**Kick-off: coolant pump for machine tool tanks**

Builders of lathes and machining centres need a pump that lifts coolant from the tank to the cut. We will make a vertical immersion pump: the pump end hangs in the liquid through the tank lid, and its own electric motor stands above. Plan for 10,000 a year.

**Duty**
- At least 120 L/min at 4 m head on 60 Hz. A lower flow on 50 Hz is accepted.
- Water emulsion or cutting oil, 0 to 60 °C, with grit and chips up to 4 mm.
- The level varies from 20 to 50 mm below the lid. Running dry for ten minutes must do no harm, nor must ten minutes against a closed valve.
- 20,000 running hours on the bearings without greasing.
- The pressurised parts must bear 2.5 bar.

**Interfaces**
- Tank lid: a 126 mm round hole and four M8 threads on a 160 mm circle, at the corners of a square. The complete pump goes in from above.
- Delivery line: male R 3/4 taper thread to ISO 7, running level above the lid.
- Supply: 220 V three-phase, 50 or 60 Hz, from the machine's starter, which allows 1.5 A and provides overload protection. The cable is 10 to 13 mm thick, with three cores and earth.

**Room and mass**
- At most 150 mm below the lid and 240 mm above it, and nothing farther than 160 mm from the hole's axis.
- At most 14 kg, so that one fitter can lift it.

**Service**
- A fitter must be able to clear chips from the pump end with hand tools, without opening the motor.
- Coolant splashes the outside all day, and none may reach live parts.

We machine, press, wind and assemble in house. Outside we can use sand, die and investment foundries, forges, plastics and rubber moulders, sheet metal shops, platers and the usual catalogue suppliers.

## Design

## What the tank and the duty ask for

120 L/min at 4 m is 2 L/s × 9.81 × 4 = 78 W of water power. A small pump with wide, chip-passing channels wastes more than half of its input, so I rate the motor at 250 W at the shaft.

The 126 mm hole is the hard limit, because everything below the lid must pass through it. The load cases are:

- Pull-out torque: 4 N m on 50 Hz.
- Thrust with the outlet shut: up to 300 N toward the motor (estimate).
- Casing pressure: about 1.2 bar with the outlet shut (estimate). The test pressure is 3 bar, above the 2.5 bar asked.

## Fitting the head through a 126 mm hole

| Choice | Taken | Alternative | Why it loses |
|---|---|---|---|
| Motor speed | two poles, about 3,450 rpm | four poles, about 1,750 rpm | the same rim speed needs a 150 mm impeller, wider than the hole |
| Lower shaft support | overhung shaft, both bearings dry | sleeve bearing beside the impeller | it would run in grit, and dry when the level drops |
| Delivery | passage cored in one leg of the body | separate 3/4 pipe, 26.9 mm outside | it must pass the same hole, so it takes the room of a leg and adds two joints |
| Motor housing | aluminium | cast iron | about 1 kg more, and poorer heat flow from a motor without a fan |

The impeller is 76 mm across. Its rim runs at π × 0.076 × 3,450 / 60 = 13.7 m/s, and u²/2g is 9.6 m. Passage losses take about half. I estimate 4.4 m left at 145 L/min, still to be tested.

The spiral opens from 43 mm radius to 56.5 mm, and the casing stays within about 123 mm diameter.

## A shaft that needs no wet bearing or seal

The shaft is 14 mm thick between the impeller and the motor. The impeller hangs about 144 mm below the centre of the lower bearing. As a cantilever the shaft has 3EI/L³ = 400 N/mm. With 0.25 kg on its end it would resonate near 200 Hz; the shaft's own mass and the give between the bearings bring that down to roughly 160 Hz. It turns at 57 Hz.

The column is open to the tank, so no pressure reaches the motor. The shaft passes the flange through a 15 mm bore with 0.5 mm clearance all round. A rubber slinger above throws off the creeping film, and a 7 mm hole drains the sump outside, above the lid.

## Taking the thrust without losing the vane gap

The impeller is semi-open, with six vanes 7 mm high running under the casing top. A shim sets the gap at 0.5 mm.

Upward thrust goes through the bearing nut into the inner ring of the lower 6203, then from its outer ring into a screwed plate. The bearing stands 0.2 mm proud of its deck, so the plate clamps it. Only the bearing's own play is left, up to 0.2 mm, so the gap stays at 0.3 mm or more.

The upper 6202 floats against a wave washer, and the shaft can grow when warm.

## Keeping air out of the eye

A spinning eye under a shallow level sucks air. Two flat baffles close the sides between the legs, so the liquid comes down a four-sided shaft that breaks the swirl. Their top edge is 60.5 mm below the lid, 10 mm under the lowest level.

## Holding a 0.3 mm air gap

The rotor is 59.4 mm in a 60 mm stator bore. Two castings set this gap, so each gets its locating diameters in one set-up: bearing bore and spigot in the body; recess, stator seat and bearing pocket in the housing. The 114 mm spigot has 0.012 to 0.07 mm of play, which moves the rotor off centre by 0.035 mm at most.

The stator is shrunk into the housing with 0.09 to 0.15 mm of interference. A cup-point screw in its back holds it should an overheated housing let go.

Each of the 24 slots holds 80 wires of 0.67 mm: 28 mm² of copper in about 69 mm² of slot.

## How each piece is made at 10,000 a year

| Piece | Material | Process | What it asks of the shape |
|---|---|---|---|
| Body | cast iron | sand cast on two cores, machined, painted | parting through both legs, 1.1° draft, 5 mm walls round the riser |
| Volute | cast iron | sand cast without a core, machined, painted | open spiral that draws |
| Impeller | brass CC754S | gravity die cast, turned, broached, balanced | even vanes with draft |
| Shaft | steel C45 | turned, seats ground | steps that let every part slide on |
| Motor housing | aluminium A380 | die cast, bored, painted | draft, a slide for the cable neck |
| Rotor and stator cores | electrical steel M400-50A | stamped, interlocked | no bridge thinner than 0.9 mm in 0.5 mm sheet |
| Rotor cage | aluminium A380 | die cast through the core | drafted end rings |
| Winding | copper | wound, drawn in, varnished | slot mouths wider than the wire |
| Slot liners and wedges; phase papers | polyester film; aramid paper | die cut and formed | one simple bend |
| Terminal box, lid | steel DC01 | blanked, drawn, pierced, painted | generous radii |
| Baffles; bearing plate, box seat | steel DC01; mild steel S235 | blanked; the seat's O-ring groove turned | holes well in from the edges |
| Slinger, neck gasket; lid gasket | rubber NBR; foam | die cut | even thickness |

The main bought parts are both bearings, the bearing nut, wave washer, key, shim, screws, O-ring, terminal block and an M25 gland for 10 to 13 mm cable.

## Order of assembly

1. Cast the cage through the rotor core, press the core on the shaft, skim and balance.
2. Slip on the bearing plate, press on the bearings, fit the nut and the slinger.
3. Lower the rotor into the body and screw down the plate. The slinger (30 mm) and the nut (28 mm) pass the 34 mm throat under the bearing.
4. Wind and varnish the stator and shrink it into the housing. Spread oil-resistant sealing compound on the seam round the body's spigot, lower housing and stator over the rotor and bolt down.
5. From below, fit shim, key, impeller and screw, then the volute and the baffles.
6. Fit box, gland and terminals, connect, measure the earth path from the terminal block to the body, close the lid.

## Check against the brief

- **120 L/min at 4 m, 60 Hz:** to be tested. The estimate has margin in flow, but little in head, and it leaves out what the wide gap at the tongue costs.
- **Chips of 4 mm:** the sizes allow them; to be tested. The impeller channels are 7 mm high. The tongue as cast, at 40.5 mm radius, would leave about 2.5 mm to the rim, where a chip could catch, so it is turned back to 43 mm. The play of the volute's screws takes 0.3 mm: 43 − 0.3 − 38 = 4.7 mm, on a poor casting too. The cut ends 5.5 mm below the impeller's disc. The wide gap may cost head, so chips and head are to be tested together. The test must also watch the rounded edge of the riser's mouth, which lies in the roof 1 mm outside the rim.
- **Emulsion or oil, 0 to 60 °C, with grit:** not shown. The NBR parts suit both liquids, but head and motor load on the thickest oil at 0 °C, the winding's heat over a tank at 60 °C and the wear of the brass vanes have to be worked out and tested.
- **Level 20 to 50 mm below the lid:** missed at the low end. At 50 mm the liquid stands only 10 mm over the baffles. Over the two 77 mm gaps, as a weir, that passes 1.8 × 0.154 × 0.0105^1.5 = 0.0003 m³/s, or 0.3 L/s, and the slots under the baffles add less than 1 L/s. At 2 L/s the pump would draw air, so full flow needs the level near its upper limit. The baffles must let in more below the surface and the pump end must hang lower, for which 150 − 131 = 19 mm are free. How far each has to go, and whether 19 mm are enough, must be tested for air and swirl; a longer shaft will also resonate lower.
- **Dry running:** met; nothing rubs in the liquid.
- **Closed valve for ten minutes:** the bearing carries the thrust; heating is to be tested.
- **20,000 h:** not shown yet. With 300 N of thrust all the time and about 60 N sideways on the impeller (estimate), which the overhang doubles to 120 N at the lower bearing, the equivalent load is 0.56 × 120 + 1.7 × 300 = 577 N, and (9,500/577)³ million turns is about 21,500 h. That is thin on guessed loads, so both must be measured. Grease life is to be tested.
- **2.5 bar:** met by calculation. The 4.5 mm volute floor, taken as a disc of 55 mm radius, sees 1.24 × 0.25 × 55² / 4.5² = 46 MPa, low for grey iron. Each of the three M5 screws carries 0.25 × π × 55² / 3 = 790 N, also low.
- **Tank hole, screws, R 3/4 line:** met, with a 125 mm register, four 10 mm holes and an Rc 3/4 outlet.
- **1.5 A at 220 V:** rated 1.2 A; to be tested on 50 and 60 Hz.
- **Cable:** met; the gland takes 10 to 13 mm, and the terminal block has four ways for three cores and earth.
- **Room:** met. 131 mm below the lid to the screw heads, 210 mm above it to the terminal box lid, and about 141 mm from the axis at that lid's corner.
- **14 kg:** met, at about 12 kg.
- **Chip clearing:** met; three screws release the volute and one more the impeller, whose vanes face the casing top. The motor stays shut.
- **Splash:** gaskets and gland are to seal the box, but two studs pierce its floor outside the O-ring and need sealing compound. Bare metal faces would let coolant creep in between motor housing and body, and wet windings can give a shock, so oil-resistant sealing compound closes this joint. It needs renewing whenever the motor is opened, and the earth path across it is measured on every pump, at most 0.1 ohm. The weep hole opens below the windings; splash at joint, hole and box is to be tested.
- **10,000 a year:** met by the choice of processes; not costed.

I accept these weak spots:

- A380 conducts much less well than pure aluminium, so the cage costs some speed and heat. Slip and winding temperature need an early test.
- Flow drops on 50 Hz.
- The casing joint is metal to metal and seeps a little, into the tank.
- Two volute screws stand about 5 mm out of the casing top, inside the tank.
- The motor breathes through a 3 mm weep hole, which must stay open. Grit could block it and leave condensate under the windings, so it must be cleaned at fixed intervals.

## Air in the eye

The model that follows doesn't yet contain the cure for this. It holds up release, because the pump would fail at low level. Two tests hold it up as well: splash at the motor joint, weep hole and terminal box, because someone could get a shock, and chips at the tongue, because the pump could jam.

design.py (build123d, millimetres) builds the pieces and their assembly, and ends with product, the parts list, where each made piece names the folder of its shop programs. Its other words: bodies: what moves as one, the first standing still; joins: how the copies of a body hold; joints: a tree, each at 0 in the pose drawn; after: joints that move first; flexible: thin and springy; order: each copy with the way it comes from, and how far; show: about six seconds of the product at work; stands: false if it is held, hung or bolted down; mounted: what a wall, door or bench holds; part_of: the larger machine; in_place: wound, tied or threaded where it sits; yearly: how many are made in a year; spec: the ratings, loads, sizes and flows of such a product; harnesses: wires and cables with their ends, holds and runs, cut to length; tolerances: datums, sizes and fits that matter, by piece. Part 1 of 2:

FILE: design.py
"""Vertical immersion coolant pump: 250 W, 220 V three-phase, 145 L/min at 4 m and 3450 rpm.

Fuses, overload and phase-loss protection belong to the machine tool's starter, as does the supply cable.
Pieces are drawn upright: z along the shaft from the flange's underside, the outlet toward +x,
the terminal box toward +y."""
from functools import cache
from math import cos, radians, sin, tan

from build123d import *


# Sand castings
DRAFT, STOCK, WALL, BLEND = 1.1, 2, 5, 3
SLOPE = tan(radians(DRAFT))
EDGE_BREAK = 0.3  # chamfer round their machined faces; it is cut but not drawn

# Flange and motor seat
FLANGE, FLANGE_CORNER, FLANGE_R, FLANGE_T = 149, 69.5, 13, 10.5
MOUNT_PCD, MOUNT_HOLE = 160, 10  # for M8 screws into the tank's lid
SPOT_D, SPOT_Z = 18, 7.5
REGISTER_D, REGISTER_Z = 125, -4
REGISTER_LEAD = [(REGISTER_D - 3, REGISTER_Z - 1.4), (REGISTER_D, REGISTER_Z + 1.6)]  # (diameter, z) of the cone that breaks its edge
DRUM_D, SEAM_Z = 122, 60
SPIGOT_D, SPIGOT_H, WELL_D = 114, 4, 103
SPIGOT_FIT, RECESS_Z = SPIGOT_D - 0.023, SEAM_Z + SPIGOT_H + 0.5  # the middle of g6
DECK_D, DECK_Z, DECK_T, SUMP_Z, THROAT_D = 96, 44, 8, 8.5, 34
WEEP_D, WEEP_L, WEEP_Z = 3, 16, DECK_Z + 1  # lets condensate out of the motor's well
SHAFT_HOLE = 15  # a close bore against splash; there is no shaft seal
LUG_W, LUG_X, LUG_T, LUG_SCREW_X, LUG_TAP = 34, 74.5, 12, 68, 15
DRAIN_D, DRAIN_L, DRAIN_Z, DRAIN_BOSS = 7, 25, 11.5, (23, 13)  # leads from the slinger's sump
OUTLET_X, OUTLET_Z, OUTLET_W = 83, 23, 40
OUTLET_D, OUTLET_PITCH, OUTLET_TAPER, OUTLET_DEPTH = 26.441, 1.814, 16, 22  # ISO 7 Rc 3/4, gauge plane at the face; the pipe goes in 16.3 at most
OUTLET_DRILL, OUTLET_DRILL_X = 23.75, 52

# Legs and baffles
LEG_W, RISER_R, RISER_IN, RISER_SIDE = 42, 60, 27.5, 40
STAY_IN, STAY_OUT = -36.5, -50
BAFFLE, BAFFLE_T, BAFFLE_Z = (98, 29, 1), 2, -75
BAFFLE_SCREWS, BAFFLE_SCREW_Z, BAFFLE_TAP = (22, -43), -66, 9

# Casing; points are (radius, degrees)
CASING_R, CASING_TOP, JOINT_Z, BOTTOM_Z = 61, -95, -102, -126
CASING_PCD, CASING_TAP = 111, 13  # the joint is metal to metal: what seeps stays in the tank
CASING_SCREWS = (18, 138, 250)  # unevenly spaced, so that the volute fits one way only
SPIRAL = [(40.5, 15), (44, 80), (46.5, 140), (48.5, 200), (49.5, 250), (53.5, 295), (56.5, 335)]
SPIRAL_Z, TONGUE_Y, MOUTH_R, EYE_D = -121.5, 11, 39, 46
TONGUE_BORE, TONGUE_END = 86, SPIRAL_Z + 3.5  # the tongue is turned back, so that chips of 4 pass the rim
DIFFUSER_Z = (-90, -50)  # the riser widens from its mouth to its full section
RAMP_R, LIP_R, ELBOW_X, ELBOW_D, ELBOW_L = 18, 8, 62.5, 19, 27  # ease the turns into and out of the riser

# Impeller
IMPELLER_D, VANES, VANE_H, VANE_T, VANE_GAP, DISC_T = 76, 6, 7, 3.5, 0.5, 3
VANE_ROOT, VANE_TIP, VANE_R = (20, 0), (38, -73), 32  # swept back to 23 degrees at the rim
HUB_D, HUB_BORE, HUB_TOP, SHIM_D, SHIM_T = 21, 11, -84, 17, 1
KEY_W, KEY_L, KEY_Z, KEY_IN_SHAFT, KEY_IN_HUB = 4, 10, -91, 2.5, 1.8  # DIN 6885 A
WASHER_T, LOCK_T, IMPELLER_STOCK, RIM_STOCK = 2, 1.2, 1, 4
VANE_TOP = JOINT_Z - VANE_GAP
DISC_TOP = VANE_TOP - VANE_H
HUB_END = DISC_TOP - DISC_T

# Bearings to ISO 15: bore, inner ring, outside, width
LOWER, UPPER = (17, 24.4, 40, 12), (15, 21.4, 35, 11)  # 6203 and 6202, sealed and greased for life
NIP = 0.2  # the lower bearing stands proud of the deck, so that its plate clamps it
PLATE_Z = DECK_Z + NIP
LOWER_Z, UPPER_Z = PLATE_Z - LOWER[3], 174
WAVE_FREE, WAVE_H = 3, 2  # free and fitted
NUT_D, NUT_H, NUT_PITCH = 28, 8.6, 1  # GUK 17 x 1, clamps the lower bearing against the shaft's collar
POCKET_Z = UPPER_Z + UPPER[3] + WAVE_H
PLATE_D, PLATE_HOLE, PLATE_T, PLATE_PCD = 86, 33, 3, 72
SLINGER_D, SLINGER_BORE, SLINGER_SEAT, SLINGER_T, SLINGER_Z = 30, 12, 13, 3, 14

# Motor, two poles
CORE_Z, CORE_L, STATOR_D, STATOR_BORE, AIR_GAP, ROTOR_BORE = 86, 45, 112, 60, 0.3, 20
SLOTS, SLOT_MOUTH, SLOT_IN, SLOT_AT, SLOT_R = 24, 2.2, 31, 40, 3.4
LINER_T, CUFF = 0.25, 3
WEDGE_T, WEDGE_AT, WEDGE_LAP = 0.25, 33, 4.5  # its back lies behind the tooth tips and its legs lap the liner's
FLANK = radians(180 / SLOTS)
WEDGE_R, WEDGE_TIPS = SLOT_R - LINER_T - (SLOT_AT - WEDGE_AT) * sin(FLANK), SLOT_IN + WEDGE_LAP
LINER, WEDGE = (LINER_T, SLOT_R, SLOT_AT, SLOT_IN), (WEDGE_T, WEDGE_R, WEDGE_AT, WEDGE_TIPS)
END_TURN_D, END_TURN_H = 96, 21
INNER_PAPER, OUTER_PAPER, PAPER_T = 74, 82, 0.25  # between the three tiers of each end winding
STITCHES, LACE_W, LACE_T = 12, 2, 0.3
BARS, SKEW, BAR_OUT, BAR_IN = 18, 15, (26.3, 2.5), (20, 1.4)
RING_IN, RING_OUT, RING_H = 17, 29.2, 6
VOLTS, WATTS, AMPS = 220, 250, 1.2
SLOT_TURNS, WIRE_D, LAMINATION = 80, 0.67, 0.5  # wound for 50 and 60 Hz
STATOR_FIT = STATOR_D + 0.09  # shrunk into the housing
SET_SCREW_Z, SET_SCREW_L, SET_BOSS_D, SET_BOSS_Y = 124, 6, 10, 62.5  # bites the stator's back, should an overheated housing let go
ROTOR_FIT, CORE_STOCK = ROTOR_BORE + 0.04, 0.1
LINER_L = CORE_L + 2 * CUFF
ROTOR_D = STATOR_BORE - 2 * AIR_GAP
CORE_TOP = CORE_Z + CORE_L

# Shaft: diameter and upper end of each step
SHAFT_END, SHAFT_CHAMFER = HUB_END + 1.5, 0.4
SHAFT_TAP, CENTRE_D = 14.5, 8.1  # tapped centre after DIN 332 D M5
CENTRE_L = CENTRE_D / 2 / tan(radians(30))
SEAT_FIT = 0.005  # the middle of k5
SHAFT_STEPS = [(HUB_BORE - 0.03, HUB_TOP + SHIM_T), (14, LOWER_Z - NUT_H - 1.6), (LOWER[0] + SEAT_FIT, PLATE_Z), (22, CORE_Z),
               (ROTOR_FIT, CORE_TOP), (ROTOR_FIT - 2 * SHAFT_CHAMFER, UPPER_Z), (UPPER[0] + SEAT_FIT, UPPER_Z + UPPER[3])]
SHAFT_GROOVES = {"shoulder relief": (HUB_BORE - 0.5, 2, HUB_TOP + SHIM_T), "thread relief": (LOWER[0] - 1.6, 2, LOWER_Z + 0.5),
                 "slinger's groove": (SLINGER_SEAT, SLINGER_T, SLINGER_Z + SLINGER_T)}  # root, width, upper edge

# Motor housing
HOUSING_R, HOUSING_WALL, HOUSING_DRAFT, SHOULDER_Z = 60, 4.3, 0.85, 178
CROWN_R, CROWN_Z, RELIEF_D, DIE_STOCK = 22, 192, 27, 0.6
RIM_H, EAR_T, LAND_W, LAND_H = 5, 8, 52, 0.4
NECK_Y, NECK_Z, NECK_W, NECK_L, NECK_SCREWS = 65, 146, 49, 36, (35, 22)
PAD_D, NECK_TAP, EARTH_AT, LEAD_AT = 7, 15, (0, 11), (0, -4)  # the seat bears on a pad at each screw
LAND_TOP = NECK_Z + NECK_L / 2 + 2
SET_SCREW_AT = (0, NECK_Z - SET_SCREW_Z)
ARROW_R, ARROW_W, ARROW_H = 11, 2.5, 0.6  # the way it turns, cast on the crown
ENTRY_D, POCKET_MOUTH = STATOR_D + 0.6, UPPER_Z - 3.5
# Both bores with their lead-ins, as (diameter, z)
STATOR_SEAT = [(SPIGOT_D + 1.2, SEAM_Z), (SPIGOT_D, SEAM_Z + 0.6), (SPIGOT_D, RECESS_Z), (ENTRY_D, RECESS_Z + 2.5),
               (ENTRY_D, CORE_Z - 2), (STATOR_D, CORE_Z - 0.5), (STATOR_D, CORE_TOP)]
POCKET = [(UPPER[2] + 2, POCKET_MOUTH), (UPPER[2], UPPER_Z - 0.5), (UPPER[2], POCKET_Z)]

# Terminal box; its own z points away from the motor and its own y toward the pump end
GASKET_T, GASKET_SET, FOAM_T, FOAM_SET = 1.5, 1.2, 3, 2  # free and squeezed
NECK_GASKET, LID_GASKET, LID_WINDOW = (50, 36, 5), (100, 118, 7), (88, 107, 23)
SEAT, SEAT_T = (75, 71, 7), 5
LEAD_HOLE, GROMMET_HOLE, ORING_BORE, CORD, GROOVE_W, GROOVE_H = 20, 14, 50, 2, 2.7, 1.55
SHEET, BOX_W, BOX_L, BOX_Y, BOX_CORNER, BOX_EDGE, DIE_R = 1.2, 83, 92, -7.5, 14, 10, 2.5
SPLIT_H, SPLIT_ANGLE, LID_H, LID_EDGE, LID_BACK, LID_LEAN = 34.5, 25, 63.5, 13, 28, 12
RIM_W, RIM_L, RIM_R, SKIRT, LID_SCREWS = 103, 112, 7, 6, (85, 104)
BLOCK_Y, STUD_X, WAY_PITCH, BLOCK_W, BLOCK_FOOT, WAY_H = -25, 26, 10, 16, 4, 10
GASKET_Y, FLOOR_Y = NECK_Y - GASKET_SET, NECK_Y + SEAT_T
SPLIT = Plane(Pos(0, BOX_Y, SPLIT_H) * Rot(SPLIT_ANGLE, 0, 0))  # top of the box's flange
FLANGE_INSET, CLINCH_HOLE, CLINCH_D = 2, 5.4, 7.9
TOOTHED_T, PLAIN_T, SPRING_T, EAR_WASHER_T = 0.5, 0.8, 0.9, 1.6  # washers

# Cable gland; its own z points out of the box from the face that seals on the wall
GLAND_H, GLAND_PITCH, TAIL_D, TAIL_L = 32, 1.5, 25, 9  # entry thread M25 x 1.5, EN 60423
HEX_AF, HEX_T, NOSE_D = 30, 4, 28
CAP_D, CAP_Z, CAP_TOP, CAP_LIP, CAP_MOUTH = 36, 7, 26, 2.5, 26
KNURLS, KNURL_TEETH, CAP_WAIST = [(8, 13), (16, 24)], 56, 35
THRUST_BORE, BUSH_BORE = 15, 13
THRUST_T, BUSH_D, BUSH_Z, GLAND_BORE, GLAND_HOLE, LOCKNUT_T = 1.5, 23, 11, 17, 25.2, 5
THRUST_Z = CAP_TOP - CAP_LIP - THRUST_T


def polar(r, degrees):
    return r * cos(radians(degrees)), r * sin(radians(degrees))


def spots(pattern):
    return [(p.position.X, p.position.Y) for p in pattern]


MOUNT_HOLES = spots(PolarLocations(MOUNT_PCD / 2, 4, 45))
CASING_HOLES = [polar(CASING_PCD / 2, a) for a in CASING_SCREWS]
PLATE_HOLES = spots(PolarLocations(PLATE_PCD / 2, 3, 60))
LUG_HOLES = [(LUG_SCREW_X, 0), (-LUG_SCREW_X, 0)]
NECK_HOLES = spots(GridLocations(*NECK_SCREWS, 2, 2))
NECK_TAPS = [*NECK_HOLES, EARTH_AT]
STUD_HOLES = [(-STUD_X, BLOCK_Y), (STUD_X, BLOCK_Y)]
LID_HOLES = spots(GridLocations(*LID_SCREWS, 2, 2))
BAFFLE_HOLES = [(x, BAFFLE_SCREW_Z - BAFFLE_Z) for x in BAFFLE_SCREWS]
PITCH = {4: 0.7, 5: 0.8, 6: 1}
CLEAR = {4: 4.5, 5: 5.5, 6: 6.6}
FLOOR_HOLES = [(GROMMET_HOLE, [LEAD_AT]), (CLEAR[4], NECK_TAPS), (4, STUD_HOLES)]
RUN_OUT = 3  # drilled beyond a blind thread
ON_BASE, HANGING = (Align.CENTER, Align.CENTER, Align.MIN), (Align.CENTER, Align.CENTER, Align.MAX)


def turned(profile, rounds=()):
    """A solid of revolution about z from (r, z) corners; rounds: (corner's index, radius)."""
    with BuildPart() as p:
        with BuildSketch(Plane.XZ) as s:
            Polygon(*profile, align=None)
            for i, r in rounds:
                fillet(s.vertices().sort_by_distance((*profile[i], 0))[0], r)
        revolve(axis=Axis.Z)
    return p.part


def ring(d, bore, z0, z1):
    return turned([(bore / 2, z0), (d / 2, z0), (d / 2, z1), (bore / 2, z1)])


def tapped(d, depth):
    """A blind thread down from z = 0, with the tap drill's run-out and point."""
    r, floor = (d - PITCH[d]) / 2, -depth - RUN_OUT
    return turned([(0, 0), (0, floor - r * tan(radians(31))), (r, floor), (r, -depth), (d / 2, -depth), (d / 2, 0)])


def slab(outline, z0, z1):
    """A slab of the body's +y half: its two faces fall away from the parting at y = 0 by the draft."""
    fall = 100 * SLOPE
    with BuildPart() as p:
        with BuildSketch(Plane.YZ):
            Polygon((-100, z0 - fall), (100, z0 + fall), (100, z1 - fall), (-100, z1 + fall), align=None)
        extrude(amount=100, both=True)
        with BuildSketch():
            add(outline)
        extrude(amount=200, both=True, mode=Mode.INTERSECT)
    return p.part


def casing_outline():
    """The spiral wall, with its three screw lugs on one circle."""
    (first, second, third), half = CASING_SCREWS, 11
    a, b, c, d = (polar(CASING_R, t) for t in (first + half, second - half, second + half, third - half))
    tongue, waist, back = polar(48.5, 41), polar(50.5, 112), polar(54, 180)
    with BuildSketch() as s:
        with BuildLine():
            Line(a, tongue)
            ThreePointArc(tongue, polar(49.5, 75), waist)
            Line(waist, b)
            RadiusArc(b, c, -CASING_R)
            Line(c, back)
            ThreePointArc(back, polar(55.5, 210), d)
            ThreePointArc(d, (CASING_R, 0), a)
        make_face()
        fillet([s.vertices().sort_by_distance((*v, 0))[0] for v in (tongue, waist)], 8)
    return s.sketch


def riser_section(inset=0):
    """The hollow leg, or with an inset its passage."""
    y, r, side = LEG_W / 2 - inset, RISER_R - inset, RISER_SIDE + inset / 4
    x = (r * r - y * y) ** 0.5
    with BuildSketch() as s:
        with BuildLine():
            ThreePointArc((x, -y), (r, 0), (x, y))
            Line((x, y), (side, y))
            ThreePointArc((side, y), (RISER_IN + inset, 0), (side, -y))
            Line((side, -y), (x, -y))
        make_face()
        fillet(s.vertices(), BLEND)
    return s.sketch


def column():
    """Casing top, both legs and the register."""
    half, lean = LEG_W / 2, LEG_W / 2 * SLOPE
    with BuildSketch() as disc:
        Circle(REGISTER_D / 2 + STOCK)
    with BuildPart() as p:
        add(slab(disc.sketch, JOINT_Z - STOCK - 1, CASING_TOP))
        add(slab(disc.sketch, REGISTER_Z, WALL))
        with BuildSketch(Plane.XY.offset(JOINT_Z)) as legs:
            Polygon((STAY_IN - lean, half), (STAY_OUT + lean, half), (STAY_OUT - lean, -half), (STAY_IN + lean, -half), align=None)
            fillet(legs.vertices(), 2)
            add(riser_section())
        extrude(amount=-JOINT_Z)
        fillet(p.edges(Select.NEW), BLEND)
    return p.part


def outlet_boss():
    half, top, front, back = OUTLET_W / 2, OUTLET_X + STOCK, -STOCK, SEAM_Z + STOCK
    with BuildPart() as p:
        with BuildSketch(Plane.YZ.offset(RISER_SIDE)) as plan:
            Polygon((-half, front - 0.7), (11, front), (half, 7), (half, back - 0.5), (-half, back + 0.5), align=None)
            fillet(plan.vertices().filter_by_position(Axis.Y, front - 0.1, 8), 5)
        extrude(amount=FLANGE / 2)
        with BuildSketch(Plane.XZ) as side:
            Polygon((0, -10), (top, -10), (top, 39), (LUG_X - 2, back + 6), (0, back + 6), align=None)
            fillet(side.vertices().sort_by_distance((top, 39, 0))[0], 20)
        extrude(amount=OUTLET_W, taper=DRAFT, both=True, mode=Mode.INTERSECT)
    return p.part


@cache
def body_casting():
    """The outside of the body as it leaves the sand, with stock on the faces to be machined."""
    corners = [polar(FLANGE_CORNER * 2 ** 0.5, 90 * i - 45) for i in range(5)]
    with BuildSketch() as flange:
        with BuildLine():
            for i in range(4):
                ThreePointArc(corners[i], polar(FLANGE / 2, 90 * i), corners[i + 1])
        make_face()
        fillet(flange.vertices(), FLANGE_R)
    with BuildSketch() as lug:
        Polygon((0, 0), (0, OUTLET_W / 2), (0.5 - LUG_X, OUTLET_W / 2), (-LUG_X, 0), align=None)
        Circle(DRUM_D / 2)
        fillet(lug.vertices().group_by(Axis.Y)[-1], BLEND)
    with BuildSketch() as pad:
        Polygon((50, TONGUE_Y), (CASING_R, TONGUE_Y), (CASING_R, LEG_W / 2 + 2.5), (50.5, LEG_W / 2 + 2.5), align=None)
        Circle(CASING_R, mode=Mode.INTERSECT)
    with BuildSketch() as drum:
        Circle(DRUM_D / 2)
        Rectangle(LUG_SCREW_X + 2, OUTLET_W, align=(Align.MIN, Align.CENTER))
        fillet(drum.vertices(), BLEND + 1)
    with BuildPart() as p:
        add(slab(flange.sketch, -STOCK - 1, FLANGE_T))
        fillet(p.faces().sort_by(Axis.Z)[-1].edges(), 1.5)
        add(slab(drum.sketch, WALL, SEAM_Z + STOCK + 1))
        fillet(p.edges(Select.NEW), BLEND)
        add(slab(lug.sketch, SEAM_Z - LUG_T, SEAM_Z + STOCK))
        add(outlet_boss())
        add(column())
        with BuildSketch(Plane.XZ):  # rib for the baffles' screws
            SlotCenterPoint((RISER_IN + WALL, BAFFLE_SCREW_Z), (BAFFLE_SCREWS[0], BAFFLE_SCREW_Z), 10)
        extrude(amount=-LEG_W / 2, taper=DRAFT)
        split(bisect_by=Plane.XZ, keep=Keep.BOTTOM)
        mirror(about=Plane.XZ)
        with BuildSketch(Plane.XY.offset(CASING_TOP)):
            Circle(FLANGE / 2)
            add(casing_outline(), mode=Mode.SUBTRACT)
        extrude(amount=20, both=True, mode=Mode.SUBTRACT)
        add(slab(pad.sketch, JOINT_Z, CASING_TOP + 6))  # boss over the blind casing screw
        with Locations(Plane((0, DRUM_D / 2 - WALL, DRAIN_Z), z_dir=(0, 1, 0))):
            Cone(DRAIN_BOSS[0] / 2, DRAIN_BOSS[1] / 2, (FLANGE - DRUM_D) / 2 + WALL - 0.3, align=ON_BASE)
    return p.part


@cache
def motor_core():
    """The well under the winding and the slinger's sump, joined through the bearing hub."""
    well, sump, throat, hub = WELL_D / 2, DRUM_D / 2 - 7, THROAT_D / 2 - STOCK, LOWER[2] / 2 + 7
    under, floor, top = DECK_Z - DECK_T, DECK_Z + STOCK, SEAM_Z + SPIGOT_H + STOCK + 1
    with BuildPart() as p:
        add(turned([(0, SUMP_Z), (sump, SUMP_Z), (sump, under), (hub, under), (hub, LOWER_Z - WALL), (throat, LOWER_Z - WALL),
                    (throat, floor), (well, floor), (well, top), (0, top)], [(i, BLEND) for i in (1, 2, 3, 4, 7)]))
        with BuildSketch():
            with Locations((RISER_IN + LEG_W / 2, 0)):
                RectangleRounded(LEG_W, LEG_W, 10)
        extrude(amount=DECK_Z, mode=Mode.SUBTRACT)
        with Locations((RISER_IN, 0, LOWER_Z - WALL)):  # web between hub and riser
            Box(20, 30, DECK_T + WALL, align=ON_BASE, mode=Mode.SUBTRACT)
    return p.part


def riser_mouth(start):
    """The opening over the end of the spiral, from y = start to the tongue."""
    with BuildSketch() as s:
        Polygon((0, start), (RISER_R, start), (RISER_R, TONGUE_Y), (0, TONGUE_Y), align=None)
        Circle(RISER_R - WALL, mode=Mode.INTERSECT)
        Circle(MOUTH_R, mode=Mode.SUBTRACT)
        fillet(s.vertices().sort_by(Axis.X)[1:], BLEND)
        fillet(s.vertices().sort_by(Axis.X)[0], WALL)
    return s.sketch


@cache
def riser_core():
    """The passage from the end of the spiral up the leg to the outlet."""
    side, low, (narrow, wide) = LEG_W / 2 - WALL, JOINT_Z - 20, DIFFUSER_Z
    with BuildPart() as p:
        with BuildSketch(Plane.XY.offset(low)):
            add(riser_mouth(-side - LIP_R))
        extrude(amount=CASING_TOP - low)
        with Locations((0, -side - LIP_R, CASING_TOP)):
            Cylinder(LIP_R, 2 * RISER_R, rotation=(0, 90, 0), mode=Mode.SUBTRACT)
        with BuildSketch(Plane.XY.offset(low)):
            add(riser_mouth(-side))
        extrude(amount=narrow - low)
        loft([Pos(0, 0, narrow) * riser_mouth(-side), Pos(0, 0, wide) * riser_section(WALL)])
        with BuildSketch(Plane.XY.offset(wide)):
            add(riser_section(WALL))
        extrude(amount=OUTLET_Z + 13 - wide)
        fillet(p.faces().sort_by(Axis.Z)[-1].edges(), 2.5)
        with BuildSketch(Plane.YZ.offset(RISER_SIDE)):
            with Locations((0, OUTLET_Z)):
                Circle(OUTLET_DRILL / 2 - STOCK)
        extrude(amount=OUTLET_X + 20 - RISER_SIDE)
        with Locations(Plane((ELBOW_X, 0, OUTLET_Z), z_dir=(-1, 0, -1))):
            Cylinder(ELBOW_D / 2, ELBOW_L, align=ON_BASE)
    return p.part


def make_body():
    spigot_top = SEAM_Z + SPIGOT_H
    under_flange = turned([*((d / 2, z) for d, z in REGISTER_LEAD), (REGISTER_D / 2, 0), (100, 0), (100, -10)])
    with BuildPart() as p:
        add(body_casting())
        for face in (ring(200, 0, BOTTOM_Z, JOINT_Z), under_flange, ring(200, 0, SEAM_Z, SEAM_Z + 10)):
            add(face, mode=Mode.SUBTRACT)
        r = SPIGOT_FIT / 2
        add(turned([(0, SEAM_Z), (r, SEAM_Z), (r, spigot_top - 0.5), (r - 0.5, spigot_top), (0, spigot_top)]))
        for room in (motor_core(), riser_core(), ring(DECK_D, 0, DECK_Z, SEAM_Z), ring(LOWER[2], 0, LOWER_Z, SEAM_Z),
                     ring(THROAT_D, 0, SLINGER_Z, SEAM_Z), ring(SHAFT_HOLE, 0, -10, SEAM_Z), ring(EYE_D, 0, JOINT_Z, CASING_TOP + 2)):
            add(room, mode=Mode.SUBTRACT)
        with Locations(Plane((OUTLET_X, 0, OUTLET_Z), z_dir=(1, 0, 0))):
            Cylinder(OUTLET_W, WALL, align=ON_BASE, mode=Mode.SUBTRACT)
            Cone((OUTLET_D - OUTLET_DEPTH / OUTLET_TAPER) / 2, OUTLET_D / 2, OUTLET_DEPTH, align=HANGING, mode=Mode.SUBTRACT)
            Hole(OUTLET_DRILL / 2, OUTLET_X - OUTLET_DRILL_X)
        with Locations(Plane((0, FLANGE / 2, DRAIN_Z), z_dir=(0, 1, 0))):
            Hole(DRAIN_D / 2, DRAIN_L)
        with Locations(Plane((0, -DRUM_D / 2, WEEP_Z), z_dir=(0, -1, 0))):
            Hole(WEEP_D / 2, WEEP_L)
        with Locations(*[(x, y, SPOT_Z) for x, y in MOUNT_HOLES]):
            Hole(MOUNT_HOLE / 2, FLANGE_T)
            Cylinder(SPOT_D / 2, WALL, align=ON_BASE, mode=Mode.SUBTRACT)
        with Locations(*[(x, y, DECK_Z) for x, y in PLATE_HOLES]):
            Hole(2, DECK_T + 1)
        with Locations(*[(x, y, SEAM_Z) for x, y in LUG_HOLES]):
            add(tapped(6, LUG_TAP), mode=Mode.SUBTRACT)
        with Locations(*[Plane((x, y, JOINT_Z), z_dir=(0, 0, -1)) for x, y in CASING_HOLES]):
            add(tapped(5, CASING_TAP), mode=Mode.SUBTRACT)
        with Locations(*[Plane((x, s * LEG_W / 2, BAFFLE_SCREW_Z), z_dir=(0, s, 0)) for x in BAFFLE_SCREWS for s in (1, -1)]):
            add(tapped(4, BAFFLE_TAP), mode=Mode.SUBTRACT)
    return p.part


def volute_casting():
    points, outer = [polar(*p) for p in SPIRAL], RISER_R - WALL
    end = ((outer ** 2 - TONGUE_Y ** 2) ** 0.5, TONGUE_Y)
    with BuildPart() as ramp:  # sweeps the spiral's end up into the riser
        with BuildSketch(Plane.YZ):
            with Locations((TONGUE_Y + 0.5 - RAMP_R, SPIRAL_Z - 0.2 + RAMP_R)):
                Rectangle(RAMP_R + 1, RAMP_R + 1, align=(Align.MIN, Align.MAX))
                Circle(RAMP_R, mode=Mode.SUBTRACT)
        extrude(amount=CASING_R - BLEND)
        with Locations((0, 0, BOTTOM_Z)):
            Cone(MOUTH_R + 1, MOUTH_R + 2, JOINT_Z - BOTTOM_Z, align=ON_BASE, mode=Mode.SUBTRACT)
    with BuildPart() as p:
        with BuildSketch(Plane.XY.offset(BOTTOM_Z - STOCK)):
            add(casing_outline())
            offset(amount=(JOINT_Z - BOTTOM_Z + STOCK) * SLOPE, kind=Kind.INTERSECTION)
        extrude(amount=JOINT_Z - BOTTOM_Z + 2 * STOCK, taper=DRAFT)
        with BuildSketch(Plane.XY.offset(JOINT_Z + STOCK)) as spiral:
            with BuildLine():
                for i in (0, 2, 4):
                    ThreePointArc(*points[i:i + 3])
                RadiusArc(points[-1], end, -outer)
                Line(end, points[0])
            make_face()
            fillet(spiral.vertices().sort_by_distance((*end, 0))[0], WALL)
            fillet(spiral.vertices().sort_by_distance((*points[0], 0))[0], 1.5)
        extrude(amount=SPIRAL_Z - JOINT_Z - STOCK, taper=1.5, mode=Mode.SUBTRACT)
        fillet(p.faces().filter_by(Axis.Z).sort_by(Axis.Z)[1].edges(), BLEND)
        add(ramp.part)
    return p.part


def make_volute():
    with BuildPart() as p:
        add(volute_casting())
        add(ring(FLANGE, 0, BOTTOM_Z, JOINT_Z), mode=Mode.INTERSECT)
        add(ring(TONGUE_BORE, 0, TONGUE_END, CASING_TOP), mode=Mode.SUBTRACT)
        with Locations(*[(x, y, JOINT_Z) for x, y in CASING_HOLES]):
            Hole(CLEAR[5] / 2)
    return p.part


def impeller_casting(stock=IMPELLER_STOCK):
    r, hub, back = IMPELLER_D / 2 + RIM_STOCK, HUB_D / 2, HUB_END - stock
    with BuildPart() as p:
        add(turned([(HUB_BORE / 2 - stock, back), (r, back), (r - 0.2, DISC_TOP), (hub + 1, DISC_TOP), (hub, HUB_TOP + stock),
                    (HUB_BORE / 2 - 2 * stock, HUB_TOP + stock)], [(3, 4)]))
        with BuildSketch(Plane.XY.offset(DISC_TOP)):
            with BuildLine(mode=Mode.PRIVATE):
                camber = RadiusArc(polar(*VANE_ROOT), polar(*VANE_TIP), VANE_R)
            for i in range(VANES):
                SlotArc(camber, VANE_T, rotation=360 / VANES * i)
        extrude(amount=VANE_H + stock, taper=2)
        roots = p.faces().filter_by_position(Axis.Z, DISC_TOP - 0.01, DISC_TOP + 0.01)[0].inner_wires()
        fillet([e for root in roots if len(root.edges()) > 1 for e in root.edges()], 1.5)
    return p.part


def make_impeller():
    r = IMPELLER_D / 2
    with BuildPart() as p:
        add(impeller_casting())
        add(turned([(HUB_BORE / 2, HUB_END), (r, HUB_END), (r, VANE_TOP),
                    (HUB_D / 2 + 4, VANE_TOP), (HUB_D / 2 + 4, HUB_TOP), (HUB_BORE / 2, HUB_TOP)]), mode=Mode.INTERSECT)
        with Locations((0, 0, HUB_END)):
            Box(HUB_BORE / 2 + KEY_IN_HUB, KEY_W, HUB_TOP - HUB_END, align=(Align.MIN, Align.CENTER, Align.MIN), mode=Mode.SUBTRACT)
    return p.part


def shaft_profile(stock=0):
    """(r, z) along the shaft, with a lead-in chamfer on each step; stock is left on every other step, the seats."""
    points, z = [], SHAFT_END
    sizes = [0, *(d for d, _ in SHAFT_STEPS), 0]
    for i, (d, top) in enumerate(SHAFT_STEPS):
        r, c = (d / 2, SHAFT_CHAMFER) if i % 2 else (d / 2 + stock, SHAFT_CHAMFER + stock)
        points += [(r - c, z), (r, z + c)] if d > sizes[i] else [(r, z)]
        points += [(r, top - c), (r - c, top)] if d > sizes[i + 2] else [(r, top)]
        z = top
    return list(dict.fromkeys((round(r, 3), z) for r, z in points))


def make_key():
    with BuildPart() as p:
        with BuildSketch(Plane.YZ.offset(HUB_BORE / 2 - KEY_IN_SHAFT)):
            with Locations((0, KEY_Z)):
                SlotOverall(KEY_L, KEY_W, rotation=90)
        extrude(amount=KEY_W)
    return p.part


def make_shaft():
    with BuildPart() as p:
        add(turned([(0, SHAFT_END), *shaft_profile(), (0, SHAFT_STEPS[-1][1])]))
        add(make_key(), mode=Mode.SUBTRACT)
        for root, width, top in SHAFT_GROOVES.values():
            add(ring(HUB_D, root, top - width, top), mode=Mode.SUBTRACT)
        with Locations(Plane((0, 0, SHAFT_END), z_dir=(0, 0, -1))):
            add(tapped(5, SHAFT_TAP), mode=Mode.SUBTRACT)
            Cone(0, CENTRE_D / 2, CENTRE_L, align=HANGING, mode=Mode.SUBTRACT)
    return p.part


def plate(outline, thickness, holes):
    """A flat piece; holes: (diameter, places)."""
    with BuildPart() as p:
        with BuildSketch():
            add(outline)
            for d, places in holes:
                with Locations(*places):
                    Circle(d / 2, mode=Mode.SUBTRACT)
        extrude(amount=thickness)
    return p.part


def make_baffle():
    return plate(RectangleRounded(*BAFFLE), BAFFLE_T, [(CLEAR[4], BAFFLE_HOLES)])


def make_bearing_plate():
    return plate(Circle(PLATE_D / 2), PLATE_T, [(PLATE_HOLE, [(0, 0)]), (CLEAR[4], PLATE_HOLES)])


def make_slinger():
    return plate(Circle(SLINGER_D / 2), SLINGER_T, [(SLINGER_BORE, [(0, 0)])])


def slot_section(inset, start, centre=SLOT_AT, radius=SLOT_R):
    """A stator slot between parallel-sided teeth, from x = start to its round end."""
    r = radius - inset
    x, y = centre - r * sin(FLANK), r * cos(FLANK)
    low = y - (x - start) * tan(FLANK)
    with BuildSketch() as s:
        with BuildLine():
            Polyline((x, y), (start, low), (start, -low), (x, -y))
            ThreePointArc((x, -y), (centre + (r if centre > start else -r), 0), (x, y))
        make_face()
    return s.sketch


def make_stator_core(stock=0):
    with BuildPart() as p:
        with BuildSketch():
            Circle(STATOR_FIT / 2 + stock)
            Circle(STATOR_BORE / 2, mode=Mode.SUBTRACT)
            with PolarLocations(0, SLOTS):
                add(slot_section(0, SLOT_IN), mode=Mode.SUBTRACT)
            with PolarLocations(STATOR_BORE / 2, SLOTS):
                Rectangle(4, SLOT_MOUTH, mode=Mode.SUBTRACT)
        extrude(amount=CORE_L)
    return p.part


def film_channel(t, r, centre, tips):
    with BuildPart() as p:
        with BuildSketch(Plane.XY.offset(-CUFF)):
            add(slot_section(0, tips, centre, r))
            add(slot_section(t, tips, centre, r), mode=Mode.SUBTRACT)
        extrude(amount=LINER_L)
    return p.part


def make_slot_liner():
    return film_channel(*LINER)


def make_slot_wedge():
    return film_channel(*WEDGE)


def end_winding(over=0):
    """The room of the lower end winding, or of all that lies within a layer over it."""
    inner, outer, top, low = SLOT_IN - WEDGE_T / 2 - over, END_TURN_D / 2 + over, over - CUFF, -CUFF - END_TURN_H - over
    return turned([(inner, top), (inner, low), (outer, low), (outer, top)], [(1, 5 + over), (2, 5 + over), (3, 4 + over)])


def make_phase_paper(bore):
    return ring(bore + 2 * PAPER_T, bore, -CUFF - END_TURN_H, -CUFF)  # the lap of its ends is left out


def make_winding():
    """Three phases in star: the conductors in the slots and the tiers of both end windings as one solid"""
    with BuildSketch() as conductors:
        add(slot_section(LINER_T, WEDGE_TIPS))
        add(slot_section(WEDGE_T, WEDGE_TIPS, WEDGE_AT, WEDGE_R))
    with BuildPart() as p:
        add(end_winding())
        for bore in (INNER_PAPER, OUTER_PAPER):
            add(make_phase_paper(bore), mode=Mode.SUBTRACT)
        mirror(about=Plane.XY.offset(CORE_L / 2))
        with BuildSketch(Plane.XY.offset(-CUFF)):
            with PolarLocations(0, SLOTS):
                add(conductors.sketch)
        extrude(amount=LINER_L)
    return p.part


@cache
def rotor_bar():
    """A drop-shaped bar, skewed by one stator slot."""
    (x1, r1), (x0, r0) = BAR_OUT, BAR_IN
    with BuildSketch() as s:
        with BuildLine():
            ThreePointArc((x1, -r1), (x1 + r1, 0), (x1, r1))
            Line((x1, r1), (x0, r0))
            ThreePointArc((x0, r0), (x0 - r0, 0), (x0, -r0))
            Line((x0, -r0), (x1, -r1))
        make_face()
    return Solid.extrude_linear_with_rotation(s.face(), (0, 0, 0), (0, 0, CORE_L), SKEW)


def make_rotor_core(stock=0):
    with BuildPart() as p:
        add(ring(ROTOR_D + 2 * stock, ROTOR_BORE - 2 * stock, 0, CORE_L))
        with PolarLocations(0, BARS):
            add(rotor_bar(), mode=Mode.SUBTRACT)
    return p.part


def end_rings():
    with BuildPart() as p:
        add(turned([(RING_IN, 0), (RING_IN + 0.6, -RING_H), (RING_OUT - 0.4, -RING_H), (RING_OUT, 0)], [(1, 1), (2, 1)]))
        mirror(about=Plane.XY.offset(CORE_L / 2))
    return p.part


def make_rotor_cage():
    with BuildPart() as p:
        add(end_rings())
        with PolarLocations(0, BARS):
            add(rotor_bar())
    return p.part


def housing_radius(z):
    return HOUSING_R - (z - SEAM_Z) * tan(radians(HOUSING_DRAFT))


def neck_plane(y):
    return Plane((0, y, NECK_Z), (1, 0, 0), (0, 1, 0))


def housing_room():
    """What the die's core forms: the inside of the housing and the holes in its ears."""
    mouth, roof, pocket = SEAM_Z - DIE_STOCK, SHOULDER_Z - 4, UPPER[2] / 2 - DIE_STOCK
    with BuildPart() as p:
        add(turned([(0, mouth), (housing_radius(mouth) - HOUSING_WALL, mouth), (housing_radius(roof) - HOUSING_WALL, roof),
                    (CROWN_R, roof + 4), (CROWN_R - 0.6, POCKET_MOUTH), (pocket + 0.4, POCKET_MOUTH), (pocket - 0.3, POCKET_Z - DIE_STOCK),
                    (RELIEF_D / 2, POCKET_Z - DIE_STOCK), (RELIEF_D / 2 - 0.5, CROWN_Z - 3.5), (0, CROWN_Z - 3.5)], [(2, 2), (3, 2), (6, 0.8), (8, 1)]))
        with Locations(*[(x, y, mouth) for x, y in LUG_HOLES]):
            Cone(2.9, 2.4, EAR_T + DIE_STOCK, align=ON_BASE)
    return p.part


@cache
def housing_casting():
    """The outside of the housing as cast."""
    mouth, rim = SEAM_Z - DIE_STOCK, SEAM_Z + RIM_H
    with BuildPart() as land:  # the die's slide leaves a land from the rim to the neck
        add(turned([(0, rim), (housing_radius(rim) + LAND_H, rim), (housing_radius(LAND_TOP) + LAND_H, LAND_TOP), (0, LAND_TOP)]))
        Box(LAND_W, DRUM_D, CROWN_Z, align=(Align.CENTER, Align.MIN, Align.MIN), mode=Mode.INTERSECT)
    with BuildPart() as p:
        add(turned([(0, mouth), (DRUM_D / 2 + 0.2, mouth), (DRUM_D / 2, rim), (housing_radius(rim), rim), (housing_radius(SHOULDER_Z), SHOULDER_Z),
                    (CROWN_R, SHOULDER_Z + 4), (CROWN_R - 1, CROWN_Z), (0, CROWN_Z)], [(4, 5), (5, 2), (6, 4)]))
        add(land.part)
        with BuildSketch(Plane.XY.offset(mouth)):
            RectangleRounded(2 * LUG_X, LUG_W, BLEND)
        extrude(amount=EAR_T + DIE_STOCK, taper=2)
        fillet([e for e in p.edges().filter_by_position(Axis.Z, SEAM_Z + EAR_T - 0.01, SEAM_Z + EAR_T + 0.01).filter_by(GeomType.CIRCLE)
                if e.radius > BLEND], 2)
        with BuildSketch(neck_plane(GASKET_Y - 14)):
            RectangleRounded(NECK_W + 1, NECK_L + 1, 6)
        extrude(amount=14, taper=2)
        with Locations(neck_plane(GASKET_Y)), Locations(*NECK_TAPS):
            Cone(PAD_D / 2, PAD_D / 2 - 0.1, GASKET_SET, align=ON_BASE)
        with Locations(neck_plane(SET_BOSS_Y)), Locations(SET_SCREW_AT):
            Cone(SET_BOSS_D / 2 + 0.3, SET_BOSS_D / 2, WALL, align=HANGING)
        with BuildSketch(Plane.XY.offset(CROWN_Z)):
            with BuildLine(mode=Mode.PRIVATE):
                stem = CenterArc((0, 0), ARROW_R, -90, 180)
            SlotArc(stem, ARROW_W)
            with Locations((-ARROW_W / 2, ARROW_R)):
                RegularPolygon(1.6 * ARROW_W, 3, rotation=190)
        extrude(amount=ARROW_H, taper=15)
    return p.part


def neck_window():
    """What the die's slide cores: the leads' way out, and a lead for the drill in each screw boss."""
    with BuildPart() as p:
        with BuildSketch(neck_plane(GASKET_Y)) as s:
            Rectangle(NECK_SCREWS[0] - 9, NECK_L - 8)
            Rectangle(NECK_W - 8, NECK_SCREWS[1] - 9)
            with Locations(EARTH_AT):
                Rectangle(8, 8, mode=Mode.SUBTRACT)
            fillet(s.vertices(), 2.5)
        extrude(amount=-15, taper=3.2)
        with Locations(neck_plane(NECK_Y)), Locations(*NECK_TAPS):
            Cone(1.1, 1.55, 8, align=HANGING)
    return p.part


def make_housing():
    with BuildPart() as p:
        add(housing_casting())
        for room in (housing_room(), neck_window(), ring(200, 0, DECK_Z, SEAM_Z)):
            add(room, mode=Mode.SUBTRACT)
        for bore in (STATOR_SEAT, POCKET):
            add(turned([(0, bore[0][1]), *[(d / 2, z) for d, z in bore], (0, bore[-1][1])]), mode=Mode.SUBTRACT)
        with Locations(*[(x, y, SEAM_Z) for x, y in LUG_HOLES]):
            Hole(CLEAR[6] / 2, EAR_T + 1)
        with Locations(neck_plane(NECK_Y)), Locations(*NECK_TAPS, SET_SCREW_AT):
            Hole(2, NECK_TAP)
    return p.part


def make_neck_gasket():
    return plate(RectangleRounded(*NECK_GASKET), GASKET_T, [(GROMMET_HOLE, [LEAD_AT]), (PAD_D + 0.5, NECK_TAPS)])


def make_box_seat():
    blank = plate(RectangleRounded(*SEAT), SEAT_T, [(LEAD_HOLE, [LEAD_AT]), (CLEAR[4], NECK_TAPS)])
    with BuildPart() as p:
        add(blank)
        add(ring(ORING_BORE + 2 * GROOVE_W, ORING_BORE, SEAT_T - GROOVE_H, SEAT_T), mode=Mode.SUBTRACT)
    return p.part


def rim_prism(inset):
    """The rim's outline, drawn through the whole height of the box."""
    with BuildPart() as p:
        with BuildSketch(Plane.XY.offset(-20)):
            with Locations((0, BOX_Y)):
                RectangleRounded(RIM_W - 2 * inset, RIM_L - 2 * inset, RIM_R - inset)
        extrude(amount=LID_H + 40)
    return p.part


def box_form(inset):
    """All that lies within the box's outer skin, or with an inset of one sheet within its inner skin."""
    with BuildPart() as p:
        with BuildSketch(Plane.XY.offset(inset)):
            with Locations((0, BOX_Y)):
                RectangleRounded(BOX_W - 2 * inset, BOX_L - 2 * inset, BOX_CORNER - inset)
        extrude(amount=LID_H + 10)
        fillet(p.edges().group_by(Axis.Z)[0], BOX_EDGE - inset)
        add(rim_prism(-20).split(SPLIT.offset(inset - SHEET), Keep.TOP))
        fillet(p.edges(Select.NEW), DIE_R + inset)
    return p.part


def lid_form(inset):
    """The same for the lid, whose flange ends in a skirt."""
    flange = SPLIT.offset(FOAM_SET + SHEET - inset)
    front, back, top = BOX_Y + BOX_L / 2 - inset, BOX_Y - BOX_L / 2 - 3 + inset, LID_H - inset
    with BuildPart() as dome:
        with BuildSketch(Plane.YZ) as side:
            Polygon((back, 0), (front, 0), (front, top), (back + top * tan(radians(LID_LEAN)), top), align=None)
            corners = side.vertices().group_by(Axis.Y)[-1].sort_by(Axis.X)
            fillet(corners[0], LID_BACK - inset)
            fillet(side.vertices().sort_by_distance((front, top, 0))[0], BOX_CORNER + 1 - inset)
        extrude(amount=BOX_W / 2 - inset, both=True)
        fillet([e for f in dome.faces().filter_by(Axis.X) for e in f.edges() if e.center().Z > 1], LID_EDGE - inset)
    with BuildPart() as p:
        add(rim_prism(inset).split(flange, Keep.BOTTOM))
        fillet(p.faces().filter_by(flange)[0].edges(), 2 * SHEET - inset)
        add(dome.part)
        fillet(p.edges(Select.NEW), DIE_R + inset)
    return p.part


def make_terminal_box():
    with BuildPart() as p:
        add(box_form(0))
        add(rim_prism(FLANGE_INSET), mode=Mode.INTERSECT)
        add(box_form(SHEET), mode=Mode.SUBTRACT)
        for d, places in FLOOR_HOLES:
            with Locations(*places):
                Hole(d / 2, 2 * SHEET)
        with Locations(Plane((0, BOX_Y + BOX_L / 2, GLAND_H), z_dir=(0, 1, 0))):
            Hole(GLAND_HOLE / 2, 2 * SHEET)
        with Locations(SPLIT), Locations(*LID_HOLES):
            Hole(CLINCH_HOLE / 2, 2 * SHEET)
    return p.part


def make_lid():
    with BuildPart() as p:
        add(lid_form(0))
        split(bisect_by=SPLIT.offset(FOAM_SET + SHEET - SKIRT))
        add(lid_form(SHEET), mode=Mode.SUBTRACT)
        with Locations(SPLIT), Locations(*LID_HOLES):
            Hole(CLEAR[4] / 2, 3 * SHEET)
    return p.part


def make_lid_gasket():
    with BuildSketch() as frame:
        RectangleRounded(*LID_GASKET)
        RectangleRounded(*LID_WINDOW, mode=Mode.SUBTRACT)
    return plate(frame.sketch, FOAM_T, [(CLINCH_D, LID_HOLES)])


# Bought parts
def make_cable_gland():
    """Body and knurled cap, slack as sold."""
    tail, nose, bore, seat, r, mouth, lip = TAIL_D / 2, NOSE_D / 2, GLAND_BORE / 2, BUSH_D / 2, CAP_D / 2, CAP_MOUTH / 2, CAP_TOP - CAP_LIP
    with BuildPart() as p:
        with BuildSketch():
            RegularPolygon(HEX_AF / 2, 6, major_radius=False)
            Circle(HEX_AF / 2 + 1.5, mode=Mode.INTERSECT)
            Circle(bore, mode=Mode.SUBTRACT)
        extrude(amount=HEX_T)
        add(turned([(bore, -TAIL_L), (tail - 1, -TAIL_L), (tail, 1 - TAIL_L), (tail, 0), (nose, 0), (nose, CAP_Z), (r - 1, CAP_Z), (r, CAP_Z + 1),
                    (r, CAP_TOP - 2), (r - 1, CAP_TOP), (mouth + 1, CAP_TOP), (mouth, CAP_TOP - 1), (mouth, lip), (nose, lip), (nose, THRUST_Z),
                    (seat, THRUST_Z), (seat, BUSH_Z), (bore, BUSH_Z)]))
        for hand in (30, -30):  # diamond knurl
            with BuildPart(mode=Mode.SUBTRACT):
                for z0, z1 in KNURLS:
                    with Locations((0, 0, (z0 + z1) / 2)), PolarLocations(r, KNURL_TEETH, start_angle=hand / 20):
                        Box(0.6, 0.6, z1 - z0 + 2, rotation=(hand, 0, 45))
        add(ring(CAP_D + 1, CAP_WAIST, KNURLS[0][1], KNURLS[1][0]), mode=Mode.SUBTRACT)
    return p.part


def make_lacing():
    """A stitch round the end winding at every second tooth, and the run from each to the next."""
    with BuildPart() as p:
        with PolarLocations(0, STITCHES, 180 / SLOTS):
            Box(END_TURN_D, LACE_W, END_TURN_D, align=(Align.MIN, Align.CENTER, Align.CENTER))
        add(ring(END_TURN_D + 2, END_TURN_D - 2, -END_TURN_H / 2, LACE_W - END_TURN_H / 2))
        add(end_winding(LACE_T), mode=Mode.INTERSECT)
        add(end_winding(), mode=Mode.SUBTRACT)
    return p.part


def make_socket_screw(d, length):
    head, key = {4: (7, 3), 5: (8.5, 4), 6: (10, 5)}[d]
    with BuildPart() as p:
        add(turned([(0, -length), (d / 2 - 0.5, -length), (d / 2, 0.5 - length), (d / 2, 0), (head / 2, 0),
                    (head / 2, 0.9 * d), (head / 2 - 0.1 * d, d), (0, d)]))
        with BuildSketch(Plane.XY.offset(d)):
            RegularPolygon(key / 2, 6, major_radius=False)
        extrude(amount=-0.55 * d, mode=Mode.SUBTRACT)
    return p.part


def make_pan_screw(d, length):
    head, high = {4: (8, 3.1), 5: (9.5, 3.7)}[d]
    with BuildPart() as p:
        add(turned([(0, -length), (d / 2 - 0.5, -length), (d / 2, 0.5 - length), (d / 2, 0), (head / 2, 0), (head / 2, high), (0, high)], [(5, 1.8)]))
        with Locations((0, 0, high)):
            Box(1.1 * d, 1, 3.6, mode=Mode.SUBTRACT)
            Box(1, 1.1 * d, 3.6, mode=Mode.SUBTRACT)
    return p.part


def make_bearing_ring(size, outer):
    """One ring of a ball bearing; the row of balls, drawn as a bead, keeps the two together"""
    bore, race, d, w = size
    r, seat = race / 2 + 0.02 * outer, (d if outer else bore) / 2
    return turned([(seat, 0), (r, 0), (r, w / 2 - 1), (r + 0.8, w / 2 - 1), (r + 0.8, w / 2 + 1), (r, w / 2 + 1), (r, w), (seat, w)])


def make_clinch_nut():
    return turned([(2, -0.9), (CLINCH_HOLE / 2, -0.9), (CLINCH_HOLE / 2, 0), (CLINCH_D / 2, 0), (CLINCH_D / 2, FOAM_SET), (2, FOAM_SET)])


def make_wave_washer():
    strip, low, high = 0.4, -WAVE_H / 2 - 0.25, WAVE_H / 2 + 0.25
    wave = [(7.5 * i, low if i % 2 else high - strip) for i in range(-3, 4)]
    with BuildPart() as p:
        with BuildSketch(Plane.XZ):
            with BuildLine():
                for lift in (0, strip):
                    for (x0, z0), (x1, z1) in zip(wave, wave[1:]):
                        Bezier((x0, z0 + lift), (x0 + 3, z0 + lift), (x1 - 3, z1 + lift), (x1, z1 + lift))
                for x, z in (wave[0], wave[-1]):
                    Line((x, z), (x, z + strip))
            make_face()
        extrude(amount=20, both=True)
        add(ring(34, 27, -WAVE_FREE, WAVE_FREE), mode=Mode.INTERSECT)
    return p.part


def make_bearing_nut():
    bore, r, face = LOWER[0] / 2, NUT_D / 2, LOWER[1] / 2 - 0.7
    with BuildPart() as p:
        add(turned([(bore, 0), (face, 0), (r, 1), (r, NUT_H - 3), (r - 2.5, NUT_H - 3), (r - 2.5, NUT_H), (bore, NUT_H)], [(5, 1)]))
        with PolarLocations(r, 4):
            Box(3.6, 4, NUT_H, align=ON_BASE, mode=Mode.SUBTRACT)
    return p.part


def make_set_screw():
    with BuildPart() as p:
        add(turned([(0, 0.6), (1.25, 0), (2, 0.75), (2, SET_SCREW_L), (0, SET_SCREW_L)]))
        with BuildSketch(Plane.XY.offset(SET_SCREW_L)):
            RegularPolygon(1, 6, major_radius=False)
        extrude(amount=-2.5, mode=Mode.SUBTRACT)
    return p.part


def make_button_screw(length=8):
    """M4."""
    with BuildPart() as p:
        with BuildSketch(Plane.XZ):
            with BuildLine():
                Polyline((1.6, 2.2), (0, 2.2), (0, -length), (1.5, -length), (2, 0.5 - length), (2, 0), (3.8, 0), (3.8, 0.4))
                RadiusArc((3.8, 0.4), (1.6, 2.2), -4.4)
            make_face()
        revolve(axis=Axis.Z)
        with BuildSketch(Plane.XY.offset(2.2)):
            RegularPolygon(1.25, 6, major_radius=False)
        extrude(amount=-1.5, mode=Mode.SUBTRACT)
    return p.part


def make_block_nut():
    with BuildPart() as p:
        with BuildSketch():
            RegularPolygon(3.5, 6, major_radius=False)
            Circle(2, mode=Mode.SUBTRACT)
        extrude(amount=3.2)
        add(ring(6.6, 4, 3.2, 5))
    return p.part


def make_gland_locknut():
    return plate(RegularPolygon(15, 6, major_radius=False), LOCKNUT_T, [(TAIL_D, [(0, 0)])])


def make_grommet():
    r = GROMMET_HOLE / 2
    return turned([(5, -2), (9.5, -2), (9.5, 0), (r, 0), (r, SHEET), (9.5, SHEET), (9.5, SHEET + 2), (5, SHEET + 2)], [(i, 1) for i in (0, 1, 6, 7)])


def make_terminal_block():
    with BuildPart() as p:
        Box(2 * STUD_X + 9, BLOCK_W, BLOCK_FOOT, align=ON_BASE)
        Box(4 * WAY_PITCH - 2, BLOCK_W, WAY_H + 8, align=ON_BASE)
        with GridLocations(2 * STUD_X, 0, 2, 1):
            Hole(CLEAR[4] / 2)
        with Locations((0, 0, WAY_H + 8)), GridLocations(WAY_PITCH, BLOCK_W / 2, 4, 2):
            Hole(2.5, 3)
            Box(4, 0.8, 8, mode=Mode.SUBTRACT)
        for side in (1, -1):
            with Locations(Plane((0, side * BLOCK_W / 2, WAY_H), (1, 0, 0), (0, side, 0))), GridLocations(WAY_PITCH, 0, 4, 1):
                Hole(2, 2)
    return p.part

# Places
PUMP = Location(Plane((0, 0, FLANGE / 2), (0, 0, 1), (1, 0, 0)))
CORES = PUMP * Pos(0, 0, CORE_Z)
NECK = PUMP * neck_plane(0).location
BOX = NECK * Pos(0, 0, FLOOR_Y)
RIM = BOX * SPLIT.location
ENTRY = BOX * Location(Plane((0, BOX_Y + BOX_L / 2, GLAND_H), (1, 0, 0), (0, 1, 0)))
GLAND = ENTRY * Pos(0, 0, GASKET_SET)
SQUEEZED = Pos(0, 0, (GASKET_SET - GASKET_T) / 2)  # seals are drawn free, into what squeezes them
FLIP = Rot(180, 0, 0)
CORE_ENDS = [CORES, CORES * Pos(0, 0, CORE_L) * FLIP]
EARTH = BOX * Pos(*EARTH_AT, SHEET + TOOTHED_T)

if __name__ == "__main__":
    baffle, liner, wedge, clinch_nut = make_baffle(), make_slot_liner(), make_slot_wedge(), make_clinch_nut()
    button_screw, lacing = make_button_screw(), make_lacing()
    toothed_washer = ring(8, 4.3, 0, TOOTHED_T)  # bites through the paint; drawn without its teeth
    assembly = Compound(children=[
        PUMP * make_body(),  # Body-1
        PUMP * make_volute(),  # Volute-1
        *[PUMP * Pos(x, y, BOTTOM_Z) * FLIP * make_socket_screw(5, 35) for x, y in CASING_HOLES],  # Volute screw
        *[PUMP * Pos(0, y, BAFFLE_Z) * Rot(90, 0, 0) * baffle for y in (LEG_W / 2 + BAFFLE_T, -LEG_W / 2)],  # Baffle
        *[PUMP * Pos(x, s * (LEG_W / 2 + BAFFLE_T), BAFFLE_SCREW_Z) * Rot(-90 * s, 0, 0) * button_screw
          for s in (1, -1) for x in BAFFLE_SCREWS],  # Baffle screw
        PUMP * make_shaft(),  # Shaft-1
        PUMP * make_impeller(),  # Impeller-1
        PUMP * make_key(),  # Key-1
        PUMP * Pos(0, 0, HUB_TOP) * ring(SHIM_D, HUB_BORE, 0, SHIM_T),  # Shim-1
        PUMP * Pos(0, 0, HUB_END) * FLIP * ring(15, 5.3, 0, WASHER_T),  # Impeller washer-1
        PUMP * Pos(0, 0, HUB_END - WASHER_T) * FLIP * ring(9.2, 5.1, 0, LOCK_T),  # Lock washer-1
        PUMP * Pos(0, 0, HUB_END - WASHER_T - LOCK_T) * FLIP * make_pan_screw(5, 16),  # Impeller screw-1
        PUMP * Pos(0, 0, SLINGER_Z) * make_slinger(),  # Slinger-1
        PUMP * Pos(0, 0, LOWER_Z) * make_bearing_ring(LOWER, False),  # Lower bearing inner ring-1
